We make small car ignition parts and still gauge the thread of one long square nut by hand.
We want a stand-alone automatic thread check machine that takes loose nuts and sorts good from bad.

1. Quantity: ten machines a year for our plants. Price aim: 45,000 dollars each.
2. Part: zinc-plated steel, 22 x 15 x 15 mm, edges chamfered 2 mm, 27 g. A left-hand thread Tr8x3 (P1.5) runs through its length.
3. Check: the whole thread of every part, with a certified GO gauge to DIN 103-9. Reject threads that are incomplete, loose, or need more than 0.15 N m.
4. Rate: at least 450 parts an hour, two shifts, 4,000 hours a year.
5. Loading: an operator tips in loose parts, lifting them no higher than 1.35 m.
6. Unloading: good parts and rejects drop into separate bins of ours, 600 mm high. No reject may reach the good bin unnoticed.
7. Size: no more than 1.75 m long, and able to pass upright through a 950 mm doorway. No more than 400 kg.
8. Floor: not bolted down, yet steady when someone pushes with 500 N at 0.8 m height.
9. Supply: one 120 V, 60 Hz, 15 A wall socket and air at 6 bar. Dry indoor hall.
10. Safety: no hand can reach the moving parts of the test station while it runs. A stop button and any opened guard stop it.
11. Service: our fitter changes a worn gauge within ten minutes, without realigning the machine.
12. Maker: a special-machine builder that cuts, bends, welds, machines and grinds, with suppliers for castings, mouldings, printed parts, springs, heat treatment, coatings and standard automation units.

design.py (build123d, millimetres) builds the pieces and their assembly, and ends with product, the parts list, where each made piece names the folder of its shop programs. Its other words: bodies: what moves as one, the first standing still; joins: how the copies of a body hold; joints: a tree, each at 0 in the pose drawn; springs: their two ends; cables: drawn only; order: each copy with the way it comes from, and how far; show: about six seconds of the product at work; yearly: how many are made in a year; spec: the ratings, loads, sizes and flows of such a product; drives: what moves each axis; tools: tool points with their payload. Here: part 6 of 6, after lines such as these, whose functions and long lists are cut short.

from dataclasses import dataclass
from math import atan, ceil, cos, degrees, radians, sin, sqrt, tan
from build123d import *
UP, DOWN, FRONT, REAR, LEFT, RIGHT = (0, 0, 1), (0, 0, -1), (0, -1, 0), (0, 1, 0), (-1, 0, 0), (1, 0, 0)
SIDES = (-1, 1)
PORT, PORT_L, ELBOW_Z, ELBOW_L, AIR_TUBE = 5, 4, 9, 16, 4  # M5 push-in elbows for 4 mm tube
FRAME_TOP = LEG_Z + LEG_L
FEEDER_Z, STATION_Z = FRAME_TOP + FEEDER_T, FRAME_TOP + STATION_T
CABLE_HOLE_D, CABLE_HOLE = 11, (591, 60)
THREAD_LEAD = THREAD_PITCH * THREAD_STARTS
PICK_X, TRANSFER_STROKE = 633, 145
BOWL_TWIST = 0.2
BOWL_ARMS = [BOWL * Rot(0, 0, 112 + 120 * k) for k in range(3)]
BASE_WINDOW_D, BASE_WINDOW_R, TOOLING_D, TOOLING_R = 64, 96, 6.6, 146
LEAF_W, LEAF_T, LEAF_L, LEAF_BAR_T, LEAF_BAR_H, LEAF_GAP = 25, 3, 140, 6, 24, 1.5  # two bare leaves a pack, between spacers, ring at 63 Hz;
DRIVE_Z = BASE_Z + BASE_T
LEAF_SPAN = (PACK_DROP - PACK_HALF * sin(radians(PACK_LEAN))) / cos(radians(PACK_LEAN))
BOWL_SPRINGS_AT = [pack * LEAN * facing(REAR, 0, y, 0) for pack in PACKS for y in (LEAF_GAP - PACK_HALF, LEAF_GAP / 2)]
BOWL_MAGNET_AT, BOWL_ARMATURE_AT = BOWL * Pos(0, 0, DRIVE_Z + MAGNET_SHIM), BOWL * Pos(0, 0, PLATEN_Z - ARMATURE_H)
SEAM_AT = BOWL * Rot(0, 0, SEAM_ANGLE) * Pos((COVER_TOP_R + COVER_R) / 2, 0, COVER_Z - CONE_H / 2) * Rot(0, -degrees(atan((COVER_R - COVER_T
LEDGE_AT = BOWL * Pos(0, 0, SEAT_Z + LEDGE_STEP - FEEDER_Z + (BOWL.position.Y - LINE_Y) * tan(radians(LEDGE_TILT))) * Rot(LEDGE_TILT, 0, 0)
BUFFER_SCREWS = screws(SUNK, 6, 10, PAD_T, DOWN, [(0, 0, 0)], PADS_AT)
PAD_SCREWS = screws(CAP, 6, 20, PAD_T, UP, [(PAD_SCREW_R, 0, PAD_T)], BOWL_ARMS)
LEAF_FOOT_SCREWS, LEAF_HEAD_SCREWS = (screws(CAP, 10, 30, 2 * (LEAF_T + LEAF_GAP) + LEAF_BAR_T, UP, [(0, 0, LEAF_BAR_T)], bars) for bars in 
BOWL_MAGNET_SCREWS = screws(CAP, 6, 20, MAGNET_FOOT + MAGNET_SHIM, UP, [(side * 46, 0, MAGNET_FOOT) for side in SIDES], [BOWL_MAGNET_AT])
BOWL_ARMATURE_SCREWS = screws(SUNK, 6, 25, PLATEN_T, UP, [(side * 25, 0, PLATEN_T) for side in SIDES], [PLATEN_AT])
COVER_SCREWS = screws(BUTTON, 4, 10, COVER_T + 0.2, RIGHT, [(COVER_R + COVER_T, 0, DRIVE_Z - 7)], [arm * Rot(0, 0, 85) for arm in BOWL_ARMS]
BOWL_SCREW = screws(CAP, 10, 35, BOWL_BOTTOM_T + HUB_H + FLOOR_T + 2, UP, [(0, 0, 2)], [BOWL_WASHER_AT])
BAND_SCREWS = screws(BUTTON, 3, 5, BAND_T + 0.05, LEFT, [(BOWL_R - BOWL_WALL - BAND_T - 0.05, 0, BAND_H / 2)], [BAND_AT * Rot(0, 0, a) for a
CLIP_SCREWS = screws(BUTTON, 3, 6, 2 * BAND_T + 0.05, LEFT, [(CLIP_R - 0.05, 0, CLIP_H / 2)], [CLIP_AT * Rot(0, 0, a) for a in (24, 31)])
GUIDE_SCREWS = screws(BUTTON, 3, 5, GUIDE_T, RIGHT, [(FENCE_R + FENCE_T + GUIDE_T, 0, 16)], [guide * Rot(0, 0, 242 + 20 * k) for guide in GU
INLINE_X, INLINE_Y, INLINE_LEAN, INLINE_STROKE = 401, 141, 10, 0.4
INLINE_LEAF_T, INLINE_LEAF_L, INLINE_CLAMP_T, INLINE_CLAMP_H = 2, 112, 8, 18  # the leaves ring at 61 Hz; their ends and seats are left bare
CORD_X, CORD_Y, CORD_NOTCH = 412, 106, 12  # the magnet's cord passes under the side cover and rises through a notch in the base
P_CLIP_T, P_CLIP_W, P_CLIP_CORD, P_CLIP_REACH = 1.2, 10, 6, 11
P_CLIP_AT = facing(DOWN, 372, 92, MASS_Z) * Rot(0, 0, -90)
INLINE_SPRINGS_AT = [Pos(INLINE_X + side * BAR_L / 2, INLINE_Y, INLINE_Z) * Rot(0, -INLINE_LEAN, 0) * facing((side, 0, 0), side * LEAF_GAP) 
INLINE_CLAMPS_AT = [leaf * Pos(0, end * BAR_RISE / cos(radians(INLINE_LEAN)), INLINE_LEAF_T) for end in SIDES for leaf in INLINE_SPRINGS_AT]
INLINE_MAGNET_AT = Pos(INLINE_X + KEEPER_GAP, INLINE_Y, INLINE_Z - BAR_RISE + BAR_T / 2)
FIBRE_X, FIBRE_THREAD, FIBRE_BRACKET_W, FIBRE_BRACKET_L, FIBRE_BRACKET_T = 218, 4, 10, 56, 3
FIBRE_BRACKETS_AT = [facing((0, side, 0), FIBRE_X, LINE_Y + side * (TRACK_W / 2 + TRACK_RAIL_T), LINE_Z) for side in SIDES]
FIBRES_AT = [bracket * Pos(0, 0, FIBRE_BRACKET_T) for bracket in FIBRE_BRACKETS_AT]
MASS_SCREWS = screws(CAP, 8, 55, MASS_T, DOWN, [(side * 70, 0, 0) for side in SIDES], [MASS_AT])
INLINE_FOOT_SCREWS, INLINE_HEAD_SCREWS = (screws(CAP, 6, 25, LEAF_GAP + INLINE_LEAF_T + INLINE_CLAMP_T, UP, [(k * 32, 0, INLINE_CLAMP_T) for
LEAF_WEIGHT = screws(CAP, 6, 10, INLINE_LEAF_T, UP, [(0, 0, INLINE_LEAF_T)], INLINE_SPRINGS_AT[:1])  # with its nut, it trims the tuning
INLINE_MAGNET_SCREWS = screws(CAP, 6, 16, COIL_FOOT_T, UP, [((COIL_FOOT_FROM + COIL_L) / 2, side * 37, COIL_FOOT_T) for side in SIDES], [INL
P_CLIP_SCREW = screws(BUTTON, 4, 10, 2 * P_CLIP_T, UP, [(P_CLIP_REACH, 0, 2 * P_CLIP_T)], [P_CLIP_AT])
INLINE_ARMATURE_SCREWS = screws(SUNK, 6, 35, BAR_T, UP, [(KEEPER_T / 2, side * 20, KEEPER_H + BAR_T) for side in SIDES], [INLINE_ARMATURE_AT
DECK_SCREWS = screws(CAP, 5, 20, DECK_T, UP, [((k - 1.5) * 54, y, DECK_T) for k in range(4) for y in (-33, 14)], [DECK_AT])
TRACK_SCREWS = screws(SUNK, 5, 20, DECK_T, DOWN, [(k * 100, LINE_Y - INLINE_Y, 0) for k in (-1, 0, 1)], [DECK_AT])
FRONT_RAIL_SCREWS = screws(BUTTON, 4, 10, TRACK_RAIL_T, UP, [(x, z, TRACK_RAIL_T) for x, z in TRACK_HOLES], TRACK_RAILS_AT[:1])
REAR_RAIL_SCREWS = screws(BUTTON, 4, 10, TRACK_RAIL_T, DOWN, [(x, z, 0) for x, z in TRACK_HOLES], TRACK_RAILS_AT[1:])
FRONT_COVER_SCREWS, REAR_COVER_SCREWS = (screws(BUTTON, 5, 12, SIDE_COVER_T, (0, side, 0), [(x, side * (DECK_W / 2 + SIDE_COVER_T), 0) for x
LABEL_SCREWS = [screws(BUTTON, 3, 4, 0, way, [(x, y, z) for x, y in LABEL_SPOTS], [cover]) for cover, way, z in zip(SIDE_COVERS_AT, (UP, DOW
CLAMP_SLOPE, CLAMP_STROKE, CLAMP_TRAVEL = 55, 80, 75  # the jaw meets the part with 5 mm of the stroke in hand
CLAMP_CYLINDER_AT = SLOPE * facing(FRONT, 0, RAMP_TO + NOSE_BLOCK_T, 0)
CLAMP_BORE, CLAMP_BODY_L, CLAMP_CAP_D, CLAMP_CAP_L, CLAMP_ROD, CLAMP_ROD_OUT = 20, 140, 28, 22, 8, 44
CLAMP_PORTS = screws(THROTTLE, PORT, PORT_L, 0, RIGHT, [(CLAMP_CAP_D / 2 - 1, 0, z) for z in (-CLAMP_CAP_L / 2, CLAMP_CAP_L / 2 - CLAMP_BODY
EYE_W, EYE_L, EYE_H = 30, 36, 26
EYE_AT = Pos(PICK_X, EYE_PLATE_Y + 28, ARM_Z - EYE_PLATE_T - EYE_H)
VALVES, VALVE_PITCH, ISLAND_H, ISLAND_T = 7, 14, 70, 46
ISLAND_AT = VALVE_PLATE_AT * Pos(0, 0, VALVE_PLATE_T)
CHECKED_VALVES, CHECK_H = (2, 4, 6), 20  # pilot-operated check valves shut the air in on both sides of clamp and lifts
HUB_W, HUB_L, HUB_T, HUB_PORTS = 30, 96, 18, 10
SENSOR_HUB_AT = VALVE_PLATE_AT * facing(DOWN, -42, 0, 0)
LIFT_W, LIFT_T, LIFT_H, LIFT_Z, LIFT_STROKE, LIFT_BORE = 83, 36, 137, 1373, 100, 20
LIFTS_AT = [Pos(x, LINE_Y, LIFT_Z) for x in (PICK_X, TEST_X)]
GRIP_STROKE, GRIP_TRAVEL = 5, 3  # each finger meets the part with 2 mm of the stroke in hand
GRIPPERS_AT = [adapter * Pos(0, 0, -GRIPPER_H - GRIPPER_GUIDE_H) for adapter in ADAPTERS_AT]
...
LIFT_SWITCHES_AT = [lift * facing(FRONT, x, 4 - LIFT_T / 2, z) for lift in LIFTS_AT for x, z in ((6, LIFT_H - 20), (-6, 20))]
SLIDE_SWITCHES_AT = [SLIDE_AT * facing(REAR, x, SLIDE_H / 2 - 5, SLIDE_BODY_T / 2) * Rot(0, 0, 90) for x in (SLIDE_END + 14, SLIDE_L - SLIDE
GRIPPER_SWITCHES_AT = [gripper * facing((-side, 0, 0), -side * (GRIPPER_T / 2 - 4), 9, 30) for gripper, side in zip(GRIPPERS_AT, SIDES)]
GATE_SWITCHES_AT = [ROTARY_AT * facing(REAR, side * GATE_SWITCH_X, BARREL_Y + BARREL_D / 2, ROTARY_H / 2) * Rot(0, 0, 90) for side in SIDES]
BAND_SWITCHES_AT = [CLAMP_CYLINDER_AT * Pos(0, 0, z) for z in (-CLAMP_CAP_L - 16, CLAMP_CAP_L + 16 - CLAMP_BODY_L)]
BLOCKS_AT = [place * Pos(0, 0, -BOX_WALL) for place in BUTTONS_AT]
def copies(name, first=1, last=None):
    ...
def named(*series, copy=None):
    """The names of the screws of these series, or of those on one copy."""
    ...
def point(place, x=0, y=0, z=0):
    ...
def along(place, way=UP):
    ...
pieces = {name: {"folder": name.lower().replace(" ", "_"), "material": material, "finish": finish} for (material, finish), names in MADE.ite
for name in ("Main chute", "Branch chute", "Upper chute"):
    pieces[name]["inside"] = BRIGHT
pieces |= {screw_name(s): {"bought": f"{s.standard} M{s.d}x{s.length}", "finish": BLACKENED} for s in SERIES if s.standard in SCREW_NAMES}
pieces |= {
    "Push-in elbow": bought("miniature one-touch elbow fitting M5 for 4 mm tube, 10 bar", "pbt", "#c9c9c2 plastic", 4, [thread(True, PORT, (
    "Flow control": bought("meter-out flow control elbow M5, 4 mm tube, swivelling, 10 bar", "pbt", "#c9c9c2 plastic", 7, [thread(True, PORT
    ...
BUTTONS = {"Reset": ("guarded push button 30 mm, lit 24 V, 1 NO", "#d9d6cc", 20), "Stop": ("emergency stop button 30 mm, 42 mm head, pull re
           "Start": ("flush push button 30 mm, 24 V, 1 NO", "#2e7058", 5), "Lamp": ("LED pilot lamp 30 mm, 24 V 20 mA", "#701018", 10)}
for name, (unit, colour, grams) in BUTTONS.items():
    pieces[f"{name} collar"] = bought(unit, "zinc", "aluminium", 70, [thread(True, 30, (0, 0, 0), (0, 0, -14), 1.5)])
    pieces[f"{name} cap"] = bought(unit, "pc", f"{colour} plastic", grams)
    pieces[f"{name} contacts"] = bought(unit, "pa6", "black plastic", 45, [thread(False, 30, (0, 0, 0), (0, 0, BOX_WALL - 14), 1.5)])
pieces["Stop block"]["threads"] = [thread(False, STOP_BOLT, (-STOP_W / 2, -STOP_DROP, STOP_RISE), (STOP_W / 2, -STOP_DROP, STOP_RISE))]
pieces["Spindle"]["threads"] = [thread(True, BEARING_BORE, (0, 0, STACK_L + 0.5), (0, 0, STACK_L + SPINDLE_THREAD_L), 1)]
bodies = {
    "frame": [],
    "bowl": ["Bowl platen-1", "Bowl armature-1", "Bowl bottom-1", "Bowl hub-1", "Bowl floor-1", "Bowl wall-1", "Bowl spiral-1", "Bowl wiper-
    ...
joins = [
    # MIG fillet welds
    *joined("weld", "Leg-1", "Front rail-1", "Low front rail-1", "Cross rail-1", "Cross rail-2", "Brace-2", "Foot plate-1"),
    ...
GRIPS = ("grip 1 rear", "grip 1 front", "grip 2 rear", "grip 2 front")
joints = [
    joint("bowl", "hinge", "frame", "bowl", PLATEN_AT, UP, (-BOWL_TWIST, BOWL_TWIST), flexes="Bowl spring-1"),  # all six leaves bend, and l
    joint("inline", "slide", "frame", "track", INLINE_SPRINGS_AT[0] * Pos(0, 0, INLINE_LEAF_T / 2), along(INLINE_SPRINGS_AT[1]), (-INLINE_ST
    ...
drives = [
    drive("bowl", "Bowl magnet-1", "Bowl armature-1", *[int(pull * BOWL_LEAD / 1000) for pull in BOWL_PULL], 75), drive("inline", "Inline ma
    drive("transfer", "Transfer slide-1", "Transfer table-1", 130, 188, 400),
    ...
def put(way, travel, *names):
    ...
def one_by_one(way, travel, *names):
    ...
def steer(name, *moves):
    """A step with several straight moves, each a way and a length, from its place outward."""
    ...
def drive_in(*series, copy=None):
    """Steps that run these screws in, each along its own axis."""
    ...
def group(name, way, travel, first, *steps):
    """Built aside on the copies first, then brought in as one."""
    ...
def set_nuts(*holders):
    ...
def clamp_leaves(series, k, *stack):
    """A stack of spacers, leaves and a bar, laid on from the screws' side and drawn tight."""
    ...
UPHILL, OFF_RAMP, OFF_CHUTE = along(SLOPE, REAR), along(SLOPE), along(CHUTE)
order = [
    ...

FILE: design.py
    *group("inline feeder", UP, 50, "Inline base-1", put(UP, 30, "Inline magnet-1"), *drive_in(INLINE_MAGNET_SCREWS),
           *[step for k in range(2) for step in clamp_leaves(INLINE_FOOT_SCREWS, k, f"Inline spring spacer-{k + 1}", f"Inline spring-{k + 1}", f"Inline spring bar-{k + 1}")],
           *drive_in(LEAF_WEIGHT), put(along(INLINE_SPRINGS_AT[0], DOWN), 15, "Nut M6-1"),
           *group("inline top", FRONT, 110, "Inline top bar-1", put(DOWN, 20, "Inline armature-1"), *drive_in(INLINE_ARMATURE_SCREWS)),
           put(FRONT, 110, *copies("Inline spring spacer", 3, 4)), *[step for k in range(2) for step in clamp_leaves(INLINE_HEAD_SCREWS, k, f"Inline spring bar-{k + 3}")],
           *one_by_one(DOWN, 30, "Counter mass-1", "Mass plate-1", "Cord clip-1"), *drive_in(MASS_SCREWS, P_CLIP_SCREW), put(DOWN, 20, *copies("Inline mount", 1, 4)), put(DOWN, 45, *copies("Nut M8", 1, 4)),
           put(FRONT, 20, "Side cover-1"), put(REAR, 20, "Side cover-2"), *drive_in(FRONT_COVER_SCREWS, REAR_COVER_SCREWS, *LABEL_SCREWS), put(FRONT, 10, "Cover plug-1"), put(REAR, 10, "Cover plug-2"),
           *group("track", UP, 20, "Track floor-1", put(FRONT, 10, "Track rail-1"), put(REAR, 10, "Track rail-2"), *drive_in(FRONT_RAIL_SCREWS, REAR_RAIL_SCREWS),
                  *one_by_one(FRONT, 10, "Fibre bracket-1", "Fibre head-1"), *one_by_one(REAR, 10, "Fibre bracket-2", "Fibre head-2"), put(DOWN, 20, "Inline deck-1"), *drive_in(TRACK_SCREWS)),
           *drive_in(DECK_SCREWS)),
    put(DOWN, 20, *copies("Nut M8", 5, 8)),
    # Bowl feeder
    *group("bowl drive", UP, 40, "Bowl base-1", put(UP, 30, *copies("Spring block", 1, 3)), put(DOWN, 25, *copies("Bowl buffer", 1, 3)), put(DOWN, 10, *copies("Bowl pad", 1, 3)), *drive_in(BUFFER_SCREWS),
           put(UP, 30, *copies("Magnet shim", 1, 2)), put(UP, 30, "Bowl magnet-1"), *drive_in(BOWL_MAGNET_SCREWS),
           *[step for k in range(3) for step in clamp_leaves(LEAF_FOOT_SCREWS, k, f"Bowl spring spacer-{2 * k + 1}", f"Bowl spring-{2 * k + 1}", f"Bowl spring spacer-{2 * k + 2}", f"Bowl spring spacer-{2 * k + 8}",
                                                             f"Bowl spring-{2 * k + 2}", f"Bowl spring spacer-{2 * k + 7}", f"Bowl spring bar-{k + 1}")],
           *group("platen", UP, 60, "Bowl platen-1", put(DOWN, 30, *copies("Spring block", 4, 6)), put(DOWN, 30, "Bowl armature-1"), *drive_in(BOWL_ARMATURE_SCREWS), put(UP, 20, "Dowel-3")),
           *[step for k in range(3) for step in clamp_leaves(LEAF_HEAD_SCREWS, k, f"Bowl spring bar-{k + 4}")],
           *group("bowl cover", UP, 215, "Bowl cover-1", put(along(SEAM_AT), 10, "Cover seam-1")), *drive_in(COVER_SCREWS)),
    *drive_in(PAD_SCREWS),

    *group("bowl", UP, 130, "Bowl bottom-1", *one_by_one(UP, 30, "Bowl hub-1", "Bowl floor-1", "Bowl wall-1"), put(UP, 180, "Bowl spiral-1"), *one_by_one(UP, 60, "Bowl wiper-1", "Bowl selector-1", "Exit track-1"),
           steer("Bowl deflector-1", (UP, 1), (RIGHT, 30), (UP, 50)), put(along(LEDGE_AT, LEFT), 60, "Bowl ledge-1"), put(UP, 20, "Ledge kerb-1"), put(along(LEDGE_AT), 20, "Bowl fence-1"),
           put(along(LEDGE_AT, DOWN), 20, "Ledge apron-1", "Ledge edging-1"), put(along(LEDGE_AT), 30, *copies("Guide rail", 1, 2)), *drive_in(GUIDE_SCREWS), put(UP, 35, "Rim band-1"), *drive_in(BAND_SCREWS),
           *group("height pin", UP, 35, "Band clip-1", put(DOWN, 30, "Height pin-1")), *drive_in(CLIP_SCREWS)),
    put(UP, 20, "Washer M10-1"), *drive_in(BOWL_SCREW),
    # Chutes and gate
    *group("chute", FRONT, 260, "Main chute-1", *set_nuts("Main chute"), *group("branch", OFF_CHUTE, 60, "Branch chute-1", *set_nuts("Branch chute")),
           *group("upper chute", UP, 70, "Upper chute-1", *set_nuts("Upper chute")), put(OFF_CHUTE, 30, "Gate plate-1")),
    *drive_in(SHORT_RIB_SCREWS, TALL_RIB_SCREWS, TAB_SCREW),
    *group("gate", OFF_CHUTE, 140, "Gate actuator-1, Gate shaft-1", *group("flap", along(CHUTE, DOWN), 30, "Flap hub-1", put(along(CHUTE, DOWN), 20, "Flap-1")), *drive_in(FLAP_SCREW),
           put(along(ROTARY_AT, REAR), 10, *copies("Reed switch", 9, 10))),
    *one_by_one(along(REJECT_SENSOR_AT), 40, "Sensor nut-1", "Reject sensor-1"), put(along(REJECT_SENSOR_AT, DOWN), 10, "Sensor nut-2"),
    *drive_in(ROTARY_SCREWS, ROTARY_PORTS), put(OFF_CHUTE, 30, "Chute lid-1"), *drive_in(LID_SCREWS),
    put(OFF_CHUTE, 20, "Curtain bail-1", "Curtain bail-2"), *drive_in(*BAIL_SCREWS), *[put(along(place), 10, f"Curtain-{k + 1}") for k, place in enumerate(CURTAINS_AT)], *drive_in(CURTAIN_SCREWS),
    *[put(along(place, DOWN), 8, *copies("Nut M4", 2 * k + 7, 2 * k + 8)) for k, place in enumerate(CURTAINS_AT)],
    # Cabinet, air and controls
    put(REAR, 20, "Cabinet strap-1", "Cabinet strap-2"), *drive_in(STRAP_SCREWS), put(REAR, 30, "Cabinet-1"), *drive_in(CABINET_SCREWS),
    *one_by_one(REAR, 150, "Lock washer-2", "Earth lug-2", *named(BOND_SCREW)), put(LEFT, 20, "Isolator handle-1", "Gland-1"), put(RIGHT, 20, *copies("Gland", 2, len(GLANDS_AT))),
    *[steer(f"Gland nut-{k + 1}", (along(place, DOWN), 30), (REAR, 130)) for k, place in enumerate(GLANDS_AT)],
    *group("panel", REAR, 150, "Mounting panel-1", *set_nuts("Mounting panel"), put(REAR, 20, "Top-hat rail-1", "Top-hat rail-2", "Servo drive-1"), *drive_in(DIN_SCREWS, AMP_SCREWS, EARTH_STUD), *one_by_one(REAR, 15, "Lock washer-1", "Earth lug-1", "Nut M5-1"),
           put(REAR, 20, "Earth leakage breaker-1", "Breaker-1", "Breaker-2", "Contactor-1", "Safety relay-1", "Power supply-1", "Controller-1", "Terminals-1")),
    put(REAR, 150, *named(PANEL_SCREWS)), steer("Isolator block-1", (RIGHT, 30), (REAR, 130)),
    put(REAR, 30, "Cabinet door-1"), put(REAR, 30, "Air unit-1"), *drive_in(AIR_UNIT_SCREWS),
    put(UP, 30, "Feeder control-1", "Feeder control board-1", *copies("Feeder rocker", 1, 2), *copies("Feeder dial", 1, 2)), put(UP, 30, "Fibre amplifier-1"), *drive_in(CONTROL_SCREWS, AMPLIFIER_SCREWS),
    # Guard
    *[step for k, post in enumerate(("Lock", "Hinge")) for step in group(f"{post} post", UP, 30, f"{post} post-1", put(DOWN, 10, f"Post foot-{k + 1}"), put(RIGHT, 10, f"Guard block-{k + 5}"), put(UP, 20, f"Post plug-{k + 1}"))],
    put(REAR, 280, "Side pane-1"), *group("Rear post", RIGHT, 40, "Rear post-1", put(DOWN, 10, "Post foot-3"), put(LEFT, 10, *copies("Guard block", 3, 4), "Guard block-8"), put(UP, 20, "Post plug-4")),
    *drive_in(POST_FOOT_SCREWS, copy=0), *[steer(name, (UP, 25), (FRONT, 60)) for name in named(POST_FOOT_SCREWS, copy=1)], *[steer(name, (UP, 25), (RIGHT, 80)) for name in named(POST_FOOT_SCREWS, copy=2)],
    put(LEFT, 10, *copies("Washer M6", len(PANE_WASHERS_AT) - 3, len(PANE_WASHERS_AT))), *drive_in(SIDE_PANE_SCREWS),
    *group("Hung post", FRONT, 30, "Hung post-1", *one_by_one(REAR, 20, "Post arm-1", "Post flange-1"), put(LEFT, 10, "Guard block-7"), put(UP, 20, "Post plug-3")), *drive_in(POST_FLANGE_SCREWS),
    *set_nuts("Lock post", "Hinge post", "Hung post", "Rear post"), put(RIGHT, 10, *copies("Tie mount", 1, len(TIE_MOUNTS_AT))),
    *group("interlock", RIGHT, 20, "Interlock plate-1", put(RIGHT, 20, "Interlock-1", "Interlock gland-1"), *drive_in(LOCK_SCREWS)), *drive_in(LOCK_PLATE_SCREWS),
    put(FRONT, 100, "Front pane-1"), put(UP, 360, "Left pane-1"), put(RIGHT, 20, "Right pane-1"), put(REAR, 20, "Rear pane-1"),
    *[put(along(place), 10, f"Washer M6-{k + 1}") for k, place in enumerate(PANE_WASHERS_AT[:-8])], *drive_in(*PANE_SCREWS[:-2]),
    put(OFF_RAMP, 40, "Nose nut-1", "Thin nut M8-1"), put(UPHILL, 150, "Clamp cylinder-1", "Clamp rod-1"), {"put": copies("Switch band", 1, 2), "in_place": "wound"},
    put(along(CLAMP_CYLINDER_AT, FRONT), 20, *copies("Band switch", 1, 2)), *drive_in(CLAMP_PORTS),
    put(UP, 20, "Top pane-1"), put(UP, 10, *copies("Washer M6", len(PANE_WASHERS_AT) - 7, len(PANE_WASHERS_AT) - 4)), *drive_in(TOP_PANE_SCREWS),
    put(LEFT, 20, "Hinge strip-1"),
    *group("door", LEFT, 60, "Door-1", put(LEFT, 20, "Hinge fixed leaf-1", "Hinge moving leaf-1"), *drive_in(HINGE_DOOR_SCREWS), put(RIGHT, 10, *copies("Nut M4", 2, 5)),
           put(LEFT, 20, "Door knob-1"), put(RIGHT, 20, "Interlock key-1"), *drive_in(KNOB_SCREW, KEY_SCREWS)), *drive_in(HINGE_POST_SCREWS),
    put(FRONT, 20, "Box bracket-1", "Box bracket-2"), *drive_in(BRACKET_PLATE_SCREWS, BRACKET_RAIL_SCREWS), put(UP, 30, "Button box-1"), *drive_in(BOX_SCREWS),
    *group("button lid", UP, 60, "Button lid-1", *[put(UP, 20, f"{name} collar-1", f"{name} cap-1") for name in BUTTONS], put(DOWN, 20, *[f"{name} contacts-1" for name in BUTTONS])),
]

def heading(before, spot, after):
    """The direction at a point of a cable that never overshoots its neighbours."""
    come, go = (spot - before).normalized(), (after - spot).normalized()
    way = Vector(*[2 * a * b / (a + b) if a * b > 0 else 0 for a, b in zip(come, go)])
    return way if way.length > 0.2 else come + go


def run(d, finish, *way):
    """A cable along points; a name says which body carries those that follow, and a pair is a point with its direction."""
    stops, body = [], "frame"
    for item in way:
        if isinstance(item, str):
            body = item
        else:
            stops.append((body, *(item if len(item) == 2 else (item, None))))
    spots = [Vector(*stop[1]) for stop in stops]
    spots = [2 * spots[0] - spots[1], *spots, 2 * spots[-1] - spots[-2]]
    ways = [Vector(*given) if given else heading(*spots[k:k + 3]) for k, (_, _, given) in enumerate(stops)]
    return {"d": d, "finish": finish, "through": [[body, [round(v, 1) for v in spot], [round(v, 3) for v in way.normalized()]] for (body, spot, _), way in zip(stops, ways)]}


def leaving(place, x=0, y=0, z=0, way=UP):
    return point(place, x, y, z), along(place, way)


def arriving(place, x=0, y=0, z=0, way=UP):
    return point(place, x, y, z), along(place, [-v for v in way])


def to_elbow(place):
    return arriving(place, ELBOW_L, 0, ELBOW_Z, RIGHT)


def beside(points, dx=0, dy=0, dz=0):
    """The same way, shifted for a neighbour in the bundle."""
    return [(x + dx, y + dy, z + dz) for x, y, z in points]


def from_valve(valve, outlet):
    x, y, z = island_port(valve, outlet)
    return leaving(ISLAND_AT, x, y + CHECK_H * (valve in CHECKED_VALVES), z, REAR)


def down_the_mast(valve, outlet):
    """From a valve's outlet over the top of the valve plate and down in front of it."""
    x = from_valve(valve, outlet)[0][0]
    return [from_valve(valve, outlet), ((x, 342, 1378 + 9 * outlet), FRONT), ((max(x - 8, 816), 304 - 6 * outlet, 1335), DOWN)]


def over_the_arch(valve, outlet):
    """From a valve's outlet through the spiral wrap to the carriage."""
    dx, dy = (5 - valve) * 4.2, 4.2 * outlet - 2
    return [from_valve(valve, outlet), *beside(WRAP, dx, dy), "carriage", ((ARCH_END[0] + 2 * dx, ARCH_END[1] - dy, ARCH_END[2]), (-0.15, -0.45, -1))]


def out_of(gland, *inside):
    """From a terminal in the cabinet out through a gland."""
    return [*inside, leaving(GLANDS_AT[gland], z=-25), leaving(GLANDS_AT[gland], z=28)]


def terminal(device, x, y, z=25):
    return leaving(device, x, y, z, REAR if y > 0 else FRONT)


def wire(colour, start, end, *between):
    return run(2.5, f"{colour} plastic", start, *between, (end[0], [-v for v in end[1]]))


def to_hub(k):
    return arriving(SENSOR_HUB_AT, *hub_port(k))


def hub_to_carriage(port, k):
    """From a socket of the sensor hub through the spiral wrap."""
    return [*back([to_hub(port)]), (850 + 3 * k, 300, 1345), (832, 345, 1400), *beside(WRAP[1:], 2.6 * k - 6.5, -6), "carriage", ((ARCH_END[0] + 3 * k - 7, ARCH_END[1] - 8, ARCH_END[2]), (-0.15, -0.45, -1))]


def to_control(k):
    """In through one of the feeder control's cord grips."""
    y, z, _ = CORD_GRIPS[k]
    return [arriving(CONTROL_AT, CONTROL_L + CORD_GRIP_L, y, z, RIGHT), arriving(CONTROL_AT, CONTROL_L, y, z, RIGHT)]


def back(way):
    """The same way from its other end."""
    return [(item[0], [-v for v in item[1]]) if len(item) == 2 else item for item in way[::-1]]


def to_lug(k):
    return arriving(EARTH_LUGS_AT[k], 0, -EARTH_LUG_L, 2.5, FRONT)


TUBING, LEAD, CORD = "#c4c1b6 plastic", "#9a9c9a plastic", "black rubber"
WRAP, ARCH_END = [(803, 378, 1410), (803, 366, 1480), (796, 335, 1545)], (716, 182, 1560)
CLAMP_LOOP = [(824, 12, 1290), (826, 14, 1210), (842, 20, 1110), (868, 34, 990), (864, 113, 885), (850, 185, 935), (838, 240, 1060), (828, 285, 1200)]
BEHIND_HOOD = [(850, 298, 1240), (885, 290, 1165), (945, *TUBE_HOLE), (980, *TUBE_HOLE), (1060, 282, 1128)]
ROUND_THE_WALL = [(1175, 268, 1100), (1200, 165, 1092), (1160, 110, 1075), (1143, 55, 1030), (1150, 40, 965), point(BRANCH, 10, 12, 22), point(BRANCH, 60, 8, 22)]
UP_THE_MAST = [(745, 570, 850), (790, 470, 808), (812, 400, 808), (826, 376, 870), (828, 378, 1080)]  # under the rear pane
TO_THE_CONTROL = [(712, 600, 800), (670, 530, 818), (560, 490, 816), (460, 400, 816), (395, 305, 816), (290, 272, 816), (220, 215, 824), (218, 135, 828)]
TO_THE_STAND = [(760, 590, 815), (900, 485, 808), (1030, 450, 808), (1075, 320, 808), (1090, 250, 880), (1115, 205, 1030)]
BOWL_WINDOW = BOWL_ARMS[1] * Rot(0, 0, 60) * Pos(BASE_WINDOW_R, 0, 0)

# Supply rails
#   120 V AC, 4.2 A in all, from a wall socket: mains cord, isolator, 30 mA earth leakage breaker, two 6 A breakers; the earth core goes to the earth terminals, which bond panel, cabinet, frame,
#     both table plates, supply and servo drive by their own wires, and motor and feeders through the earth cores of their cables.
#     Breaker 1: power supply 24 V 5 A. Breaker 2: contactor, then the servo drive (100 W, 1.6 A, 4.8 A peak) and the feeder control (bowl magnet 1.5 A, inline magnet 0.5 A).
#   24 V DC, 1.5 A of 5 A: controller, safety relay, contactor coil, seven valves and the dump valve, the feeders' run inputs, sensors and lamps.
#   5 V DC, 0.3 A: from the servo drive to the motor's encoder, and from the controller's counter input to the linear encoder.
#   Air, 6 bar: hose, filter-regulator, dump valve, valve island. Valves 0 to 6: gate, gauge feed, clamp, transfer, lift 2, grippers, lift 1; 2, 4 and 6 through their check blocks.
# Inputs, by socket of the sensor hub: 0 transfer, 1 gate, 2 and 3 lifts, 4 and 5 grippers (part held), 6 clamp, 7 reject sensor, 8 part sensor, 9 track-full amplifier.
#   Also pressure switch, start and reset, and gauge torque from the servo drive. The bowl rests while the track is full; gripper 2 lets go only when the gate reports its place,
#   and the cycle stops if a gripper comes up empty or a reject does not pass its sensor.
# Stop circuit: the stop button and the door interlock open both channels of the safety relay, which drops the contactor and the dump valve and takes the servo's torque off.
cables = [
    # Air
    run(12, CORD, (1500, 1150, 6), (1400, 950, 6), (1305, 770, 70), (1278, 635, 380), (1262, 604, 590), leaving(AIR_UNIT_AT, -22, 0, 48, RIGHT)),
    run(8, TUBING, leaving(AIR_UNIT_AT, 62, 15, 48, RIGHT), (1040, 600, 700), (950, 580, 815), (895, 470, 807), (872, 400, 807), (856, 376, 870), (850, 385, 1080), arriving(ISLAND_AT, -30, -ISLAND_H / 2, 28, FRONT)),
    run(19, TUBING, (803, 380, 1385), *WRAP, (790, 318, 1566)),  # spiral wrap
    run(AIR_TUBE, TUBING, *over_the_arch(6, 0), (700, 158, 1556), (684, 154, 1540), to_elbow(LIFT_PORTS.copies[0][1])),
    run(AIR_TUBE, TUBING, *over_the_arch(6, 1), (706, 152, 1480), (688, 150, 1432), to_elbow(LIFT_PORTS.copies[0][0])),
    run(AIR_TUBE, TUBING, *over_the_arch(4, 0), (736, 156, 1540), (762, 152, 1526), to_elbow(LIFT_PORTS.copies[1][1])),
    run(AIR_TUBE, TUBING, *over_the_arch(4, 1), (722, 150, 1480), (748, 147, 1428), to_elbow(LIFT_PORTS.copies[1][0])),
    *[run(AIR_TUBE, TUBING, *over_the_arch(5, k), (699 + 16 * k, 146, 1500), (696 + 20 * k, 143, 1465), to_elbow(TEE_INLETS.places[k])) for k in range(2)],
    *[run(AIR_TUBE, TUBING, "carriage", leaving(TEE_OUTLETS[g].places[k], ELBOW_L, 0, ELBOW_Z, RIGHT), (705.5 + SIDES[g] * 26 + 8 * SIDES[k], 140 - 5 * k, 1470), f"lift {g + 1}",  # loops for the lifts' stroke
          ((LIFTS_AT[g].position.X + 7 * SIDES[k] - SIDES[g] * 22, 130 - 5 * k, 1505), (SIDES[g], 0, 0)), ((LIFTS_AT[g].position.X + 7 * SIDES[k], 134 - 5 * k, 1440), DOWN),
          to_elbow(GRIPPER_PORTS.copies[g][k])) for g in range(2) for k in range(2)],
    run(AIR_TUBE, TUBING, *down_the_mast(3, 0), (818, 285, 1275), (790, 255, 1232), (660, 250, 1222), (590, 240, 1250), (568, 235, 1330), to_elbow(SLIDE_PORTS[0].places[0])),
    run(AIR_TUBE, TUBING, *down_the_mast(3, 1), (845, 285, 1300), (920, 262, 1322), (968, 240, 1352), to_elbow(SLIDE_PORTS[1].places[0])),
    run(AIR_TUBE, TUBING, *down_the_mast(2, 0), *CLAMP_LOOP[::-1], (825, 2, 1335), (820, -10, 1356), to_elbow(CLAMP_PORTS.places[0])),
    run(AIR_TUBE, TUBING, *down_the_mast(2, 1), *beside(CLAMP_LOOP[::-1], 5), (829, -4, 1345), (818, -50, 1400), (806, -78, 1442), to_elbow(CLAMP_PORTS.places[1])),
    run(AIR_TUBE, TUBING, *down_the_mast(1, 0), *beside(BEHIND_HOOD[:4], 0, -2.5, -4.5), (1015, 276, 1100), (1024, 250, 1060), to_elbow(FEED_PORTS.places[0])),
    run(AIR_TUBE, TUBING, *down_the_mast(1, 1), (856, 300, 1200), (900, 296, 1084), (920, 255, 1070), to_elbow(FEED_PORTS.places[1])),
    run(AIR_TUBE, TUBING, *down_the_mast(0, 0), *beside(BEHIND_HOOD, 0, -2.5), *ROUND_THE_WALL, point(GATE, -62, 72, 45), point(GATE, -42, 60, 90), to_elbow(ROTARY_PORTS.places[0])),
    run(AIR_TUBE, TUBING, *down_the_mast(0, 1), *beside(BEHIND_HOOD + ROUND_THE_WALL, 3, 3, 3), point(GATE, -50, 80, 45), point(GATE, -10, 66, 85), point(GATE, 35, 56, 108), to_elbow(ROTARY_PORTS.places[1])),
    # Mains
    run(8, CORD, (-10, 1000, 4), (-10, 830, 4), (-10, 715, 110), (-10, 676, 480), arriving(GLANDS_AT[0], z=28), arriving(GLANDS_AT[0], z=-25), (108, 668, 600), (88, 660, 780), arriving(ISOLATOR_AT, 0, -24, -30, FRONT)),
    run(2.5, "green plastic", leaving(GLANDS_AT[0], z=-8, way=DOWN), arriving(GLANDS_AT[0], z=-25), (200, 690, 480), (400, 640, 480), arriving(TERMINALS_AT, 65, -27.5, 20, FRONT)),
    run(2.5, "green plastic", terminal(TERMINALS_AT, -65, 27.5, 20), (566, 596, 610), to_lug(0)),
    run(2.5, "green plastic", terminal(TERMINALS_AT, -71, 27.5, 30), (548, 606, 700), (535, 600, 900), (540, 580, 931), to_lug(1)),
    *[run(2.5, "green plastic", *out_of(11, terminal(TERMINALS_AT, -71, -27.5, 14 + 6 * k), (590, 622 + 4 * k, 560)), *way, to_lug(k + 2))
      for k, way in enumerate(([(712, 600, 675)], [(722, 612, 690), (700, 572, 795), (650, 546, 815)], [(730, 616, 690), (720, 590, 785), (715, 560, 804)]))],
    wire("green", terminal(TERMINALS_AT, 70, 27.5, 35), terminal(SUPPLY_AT, 0, -62.5, 45)),
    run(2.5, "green plastic", terminal(TERMINALS_AT, -65, -27.5, 20), arriving(AMP_AT, 0, 80, 30, REAR)),
    *[wire(colour, leaving(ISOLATOR_AT, 12 * side, 10, -50 - CABINET_WALL, DOWN), terminal(LEAKAGE_AT, -9 * side, 42.5)) for colour, side in zip(("black", "white"), SIDES)],
    *[wire("black", terminal(LEAKAGE_AT, 9, -42.5), terminal(breaker, 0, 42.5), (130, 650, 720), (150, 685, 790), (165, 650, 862)) for breaker in BREAKERS_AT],
    wire("white", terminal(LEAKAGE_AT, -9, -42.5), terminal(TERMINALS_AT, 50, 27.5, 20), (200, 650, 680), (400, 640, 650)),
    wire("black", terminal(BREAKERS_AT[0], 0, -42.5), terminal(SUPPLY_AT, 8, -62.5), (270, 617, 690)),
    wire("white", terminal(TERMINALS_AT, 58, 27.5, 20), terminal(SUPPLY_AT, -8, -62.5)),
    wire("white", terminal(TERMINALS_AT, 66, 27.5, 12), terminal(CONTACTOR_AT, -18, -40, 12), (335, 604, 665)),
    wire("black", terminal(BREAKERS_AT[1], 0, -42.5), terminal(CONTACTOR_AT, 12, -40), (208, 617, 722)),
    run(6, CORD, terminal(CONTACTOR_AT, -12, -40), (330, 690, 660), (385, 705, 480), (470, 708, 380), arriving(AMP_AT, 8, 50, 114, RIGHT)),
    run(8, CORD, *out_of(1, terminal(CONTACTOR_AT, 0, -40, 45), (300, 665, 695), (520, 650, 705)), *TO_THE_CONTROL, (246, 100, 868), *to_control(0)),
    run(6, CORD, *back(to_control(1)), (240, 60, 868), (232, 130, 816), (200, 195, 815), point(BOWL_WINDOW, 30, 0, 8), leaving(BOWL_WINDOW, 0, 0, DRIVE_Z - 15), arriving(BOWL_MAGNET_AT, 20, -38, 80, FRONT)),
    run(6, CORD, *back(to_control(2)), (255, 36, 902), (311, 66, 926), *[leaving(P_CLIP_AT, 0, side * P_CLIP_W / 2, P_CLIP_CORD / 2 + P_CLIP_T, REAR) for side in SIDES], (CORD_X - 8, 72, 940),
        ((CORD_X, 63, 969), UP), ((CORD_X, 85, 988), REAR), ((CORD_X, CORD_Y, 1008), UP), arriving(INLINE_MAGNET_AT, CORD_X - INLINE_MAGNET_AT.position.X, CORD_Y - INLINE_Y, 16, DOWN)),
    # 24 V and signals
    wire("blue", terminal(SUPPLY_AT, 8, 62.5), terminal(SAFETY_RELAY_AT, 0, 50), (345, 617, 880)),
    wire("blue", terminal(SUPPLY_AT, -8, 62.5), terminal(TERMINALS_AT, 20, 27.5, 20), (430, 612, 875)),
    wire("blue", terminal(SAFETY_RELAY_AT, 6, 50, 50), terminal(CONTACTOR_AT, 0, 40), (275, 628, 868)),
    run(5, LEAD, terminal(SAFETY_RELAY_AT, 6, -50, 50), (370, 634, 675), arriving(TERMINALS_AT, 30, 27.5, 30, REAR)),  # the stop button's two channels, and the reset
    run(4, LEAD, terminal(SAFETY_RELAY_AT, -6, -50, 70), (380, 690, 640), (420, 700, 470), arriving(AMP_AT, 8, 12, 114, RIGHT)),  # safe torque off
    run(6, LEAD, terminal(TERMINALS_AT, 40, -27.5, 20), (385, 614, 478), arriving(PLC_AT, -60, -45, 25, FRONT)),
    run(6, LEAD, terminal(PLC_AT, -20, -45), (350, 680, 380), (460, 708, 312), arriving(AMP_AT, 8, 0, 114, RIGHT)),
    run(5, LEAD, *out_of(10, terminal(PLC_AT, -50, 45), (400, 690, 680), (560, 688, 770)), (725, 650, 790), *beside(TO_THE_CONTROL[1:], 10, -6), (232, 96, 848), *to_control(3)),  # run signals to both feeders
    run(7, LEAD, *out_of(2, terminal(TERMINALS_AT, -20, 27.5, 20), (540, 622, 820)), *UP_THE_MAST, arriving(ISLAND_AT, 30, -ISLAND_H / 2, 28, FRONT)),
    run(7, "#2c4a78 plastic", *out_of(6, terminal(TERMINALS_AT, -10, 27.5, 20), (535, 668, 820)), *beside(UP_THE_MAST[:4], 22), (852, 360, 960), (858, 340, 1100), arriving(SENSOR_HUB_AT, 0, HUB_L / 2 - 10, 12, REAR)),
    run(6, "#d8b23a plastic", *out_of(3, terminal(SAFETY_RELAY_AT, 0, -50), (420, 640, 690), (560, 632, 810)), (745, 622, 800), (790, 585, 715), (795, 500, 700), (620, 190, 700), (591, 72, 742),
        ((*CABLE_HOLE, FRAME_TOP), UP), ((*CABLE_HOLE, FEEDER_Z), UP), (580, 40, 875), *[leaving(mount, z=7, way=REAR) for mount in TIE_MOUNTS_AT[:2]], (575, 34, 1250), arriving(LOCK_AT, LOCK_W / 2, 0, -32, DOWN)),
    run(8, LEAD, *out_of(5, terminal(TERMINALS_AT, -50, 27.5, 20), (565, 624, 670)), (775, 610, 688), (810, 500, 685), (560, 160, 690), (462, 60, 712), (455, -15, 712), (432, -58, 742), arriving(BOX_AT, z=-14, way=DOWN), leaving(BOX_AT, z=6), arriving(BLOCKS_AT[1], 14, 0, -26, (1, 0, -1.2))),
    *[run(5, LEAD, leaving(left, 14, 12, -40, RIGHT), arriving(right, -14, 12, -40, LEFT)) for left, right in zip(BLOCKS_AT, BLOCKS_AT[1:])],  # its cores go on from button to button
    run(5, LEAD, *out_of(9, terminal(TERMINALS_AT, -60, 27.5, 20), (580, 670, 672)), (860, 655, 640), (1040, 630, 650), arriving(AIR_UNIT_AT, 62, 35, 60, RIGHT)),
    run(7, "#d8b23a plastic", *out_of(7, leaving(AMP_AT, -8, 50, 114, LEFT), (585, 700, 430), (595, 685, 760)), *beside(TO_THE_STAND, 10, 14, 2), "gauge head", arriving(MOTOR_AT, 0, -MOTOR_W / 2 - 8, 56, FRONT)),
    run(6, CORD, *out_of(8, leaving(AMP_AT, -8, -50, 114, LEFT), (605, 695, 360), (600, 682, 670)), (745, 650, 770), *beside(TO_THE_STAND[1:], 30, 22), "gauge head", arriving(MOTOR_AT, 0, -MOTOR_W / 2 - 8, 86, FRONT)),
    run(4, CORD, *out_of(4, terminal(PLC_AT, -70, 45), (470, 640, 690)), (735, 612, 765), (770, 566, 808), *beside(TO_THE_STAND[1:4], -10, -8, -3), (1080, 225, 880), (1100, 160, 1000), "gauge head", (1120, 149, 1060), (1120, 149, 1098), arriving(READER_AT, -READER_L / 2, 0, READER_H / 2, LEFT)),
    run(4, TUBING, leaving(EYE_AT, -EYE_W / 2, 10, 14, LEFT), (560, 258, 1166), (546, 262, 1195), (590, 275, 1218), (700, 300, 1215), (728, 352, 1215), (790, 362, 1222), (832, 330, 1230), (848, 296, 1250), to_hub(8)),
    run(4, LEAD, leaving(AMPLIFIER_AT, 0, 22, 20, REAR), (232, 110, 816), (232, 220, 816), (300, 258, 816), (450, 290, 816), (650, 372, 816), (790, 385, 900), (856, 340, 1080), (872, 296, 1215), to_hub(9)),
    *[run(2.2, TUBING, "track", leaving(fibre, z=7), (FIBRE_X, 152 + 60 * k, 1132), leaving(FIBRE_BRACKETS_AT[k], 0, 10 - FIBRE_BRACKET_L, FIBRE_BRACKET_T + 1.2, FRONT),
          "frame", (226 - 6 * k, 130 + 30 * k, 1020), (236, 70, 930), (240 + 2 * k, -6, 872), arriving(AMPLIFIER_AT, 3 * SIDES[k], -22, 12, FRONT)) for k, fibre in enumerate(FIBRES_AT)],
    *[run(2.5, LEAD, leaving(switch, 0, -CLAMP_BORE / 2 - 5, -13 * SIDES[k], (0, 0, -SIDES[k])), *way, (826 + 3 * k, 8, 1335), *beside(CLAMP_LOOP, 9 + 3 * k), (846, 290, 1275), to_hub(6))
      for k, (switch, way) in enumerate(zip(BAND_SWITCHES_AT, ([(794, 2, 1368), (820, 4, 1362)], [(800, -48, 1410), (819, -16, 1358)])))],
    *[run(2.5, LEAD, leaving(switch, 0, 0, 4), (x + 20 * SIDES[1 - k], 270, 1478), (850, 296, 1440), (852 + 4 * k, 296, 1360), to_hub(0)) for k, (switch, x) in enumerate(zip(SLIDE_SWITCHES_AT, (611, 933)))],
    *[run(2.5, LEAD, *hub_to_carriage(2 + k // 2, k), (705 + 14 * SIDES[k // 2], 142, 1490 - 40 * (k % 2)), (switch.position.X - 12 * SIDES[k // 2], 146, switch.position.Z + 25 * SIDES[k % 2]), arriving(switch, 0, 0, 4))
      for k, switch in enumerate(LIFT_SWITCHES_AT)],
    *[run(2.5, LEAD, *hub_to_carriage(4 + g, 4 + g), (705.5 + 12 * side, 132, 1445), f"lift {g + 1}", ((705.5 + 30 * side, 122, 1505), (side, 0, 0)), ((705.5 + 46 * side, 128, 1440), DOWN),
          (705.5 + 36 * side, 150, 1335), arriving(switch, 0, 0, 4)) for g, (switch, side) in enumerate(zip(GRIPPER_SWITCHES_AT, SIDES))],
    *[run(2.5, LEAD, leaving(switch, 0, 0, 4), *way, point(GATE, -56, 76, 45), *beside(BEHIND_HOOD + ROUND_THE_WALL, -3, 3 * k - 4, 4)[::-1], to_hub(1))
      for k, (switch, way) in enumerate(zip(GATE_SWITCHES_AT, ([point(GATE, -56, 62, 100)], [point(GATE, 40, 62, 112), point(GATE, -12, 70, 88)])))],
    run(4, LEAD, leaving(REJECT_SENSOR_AT, z=REJECT_SENSOR_L - REJECT_SENSOR_IN), point(BRANCH, 140, 66, 14), point(BRANCH, 70, 30, 20), *beside(BEHIND_HOOD + ROUND_THE_WALL[:5], 5, 3, -3)[::-1], to_hub(7)),
]

LAND, THROUGH, TRY_AT, TRY_PLAY = 23, 26, 23, 0.2  # the gauge's way to the part and on through it; the depth at which it is pushed and pulled, and how far
TURN = 360 / THREAD_LEAD

product = {
    "name": "Automated thread check machine",
    "yearly": 10,
    "pieces": pieces,
    "bodies": bodies,
    "joins": joins,
    "joints": joints,
    "springs": [*[{"copy": f"Bowl spring-{k + 1}", "from": ["frame", point(leaf, 0, -LEAF_SPAN, LEAF_T / 2)], "to": ["bowl", point(leaf, 0, LEAF_SPAN, LEAF_T / 2)]} for k, leaf in enumerate(BOWL_SPRINGS_AT)],
                *[{"copy": f"Inline spring-{k + 1}", "from": ["frame", point(INLINE_CLAMPS_AT[k], z=-INLINE_LEAF_T / 2)], "to": ["track", point(INLINE_CLAMPS_AT[k + 2], z=-INLINE_LEAF_T / 2)]} for k in range(2)]],
    "drives": drives,
    "tools": [*[{"on": f"Finger-{2 * k + 1}", "at": point(GRIPPERS_AT[k], z=-FINGER_L), "payload_kg": 0.1} for k in range(2)], {"on": "Thread gauge-1", "at": point(GAUGE_AT), "payload_kg": 0}],
    "cables": cables,
    "order": order,
    "show": [
        {"move": {"clamp": CLAMP_TRAVEL, "bowl": BOWL_TWIST, "inline": INLINE_STROKE}, "seconds": 0.5},
        {"move": {"gauge feed": LAND, "bowl": -BOWL_TWIST, "inline": -INLINE_STROKE}, "seconds": 0.3},
        {"move": {"gauge feed": LAND + THROUGH, "gauge turn": TURN * THROUGH, "bowl": 0, "inline": 0}, "seconds": 0.9, "steady": True},
        {"move": {"gauge feed": LAND + TRY_AT, "gauge turn": TURN * TRY_AT}, "seconds": 0.1, "steady": True},
        {"move": {"gauge feed": LAND + TRY_AT - TRY_PLAY}, "seconds": 0.15},
        {"move": {"gauge feed": LAND + TRY_AT}, "seconds": 0.15},
        {"move": {"gauge feed": LAND, "gauge turn": 0}, "seconds": 0.8, "steady": True},
        {"move": {"gauge feed": 0, "clamp": 0, "gate": GATE_SWING}, "seconds": 0.4},
        {"move": {"lift 1": LIFT_STROKE, "lift 2": LIFT_STROKE}, "seconds": 0.5},
        {"move": dict.fromkeys(GRIPS, GRIP_TRAVEL), "seconds": 0.2},
        {"move": {"lift 1": 0, "lift 2": 0}, "seconds": 0.5},
        {"move": {"transfer": TRANSFER_STROKE}, "seconds": 0.6},
        {"move": {"lift 1": LIFT_STROKE}, "seconds": 0.4},
        {"move": dict.fromkeys(GRIPS, 0), "seconds": 0.2},
        {"move": {"lift 1": 0}, "seconds": 0.4},
        {"move": {"transfer": 0}, "seconds": 0.6},
        {"move": {"gate": 0}, "seconds": 0.3},
    ],
    "spec": {"grams": 300000, "volts": 120, "watts": 500,
             "work": [{"drive": "clamp", "by": "fluid", "out": "clamp", "travel": CLAMP_TRAVEL, "newtons": 120, "rated": 188}],
             "flows": [{"of": "air", "bar": 6, "in": point(TEE_INLETS.places[k], z=ELBOW_Z / 2), "out": point(outlets.places[k], z=ELBOW_Z / 2), "bore": 1.9} for k in range(2) for outlets in TEE_OUTLETS]},
}
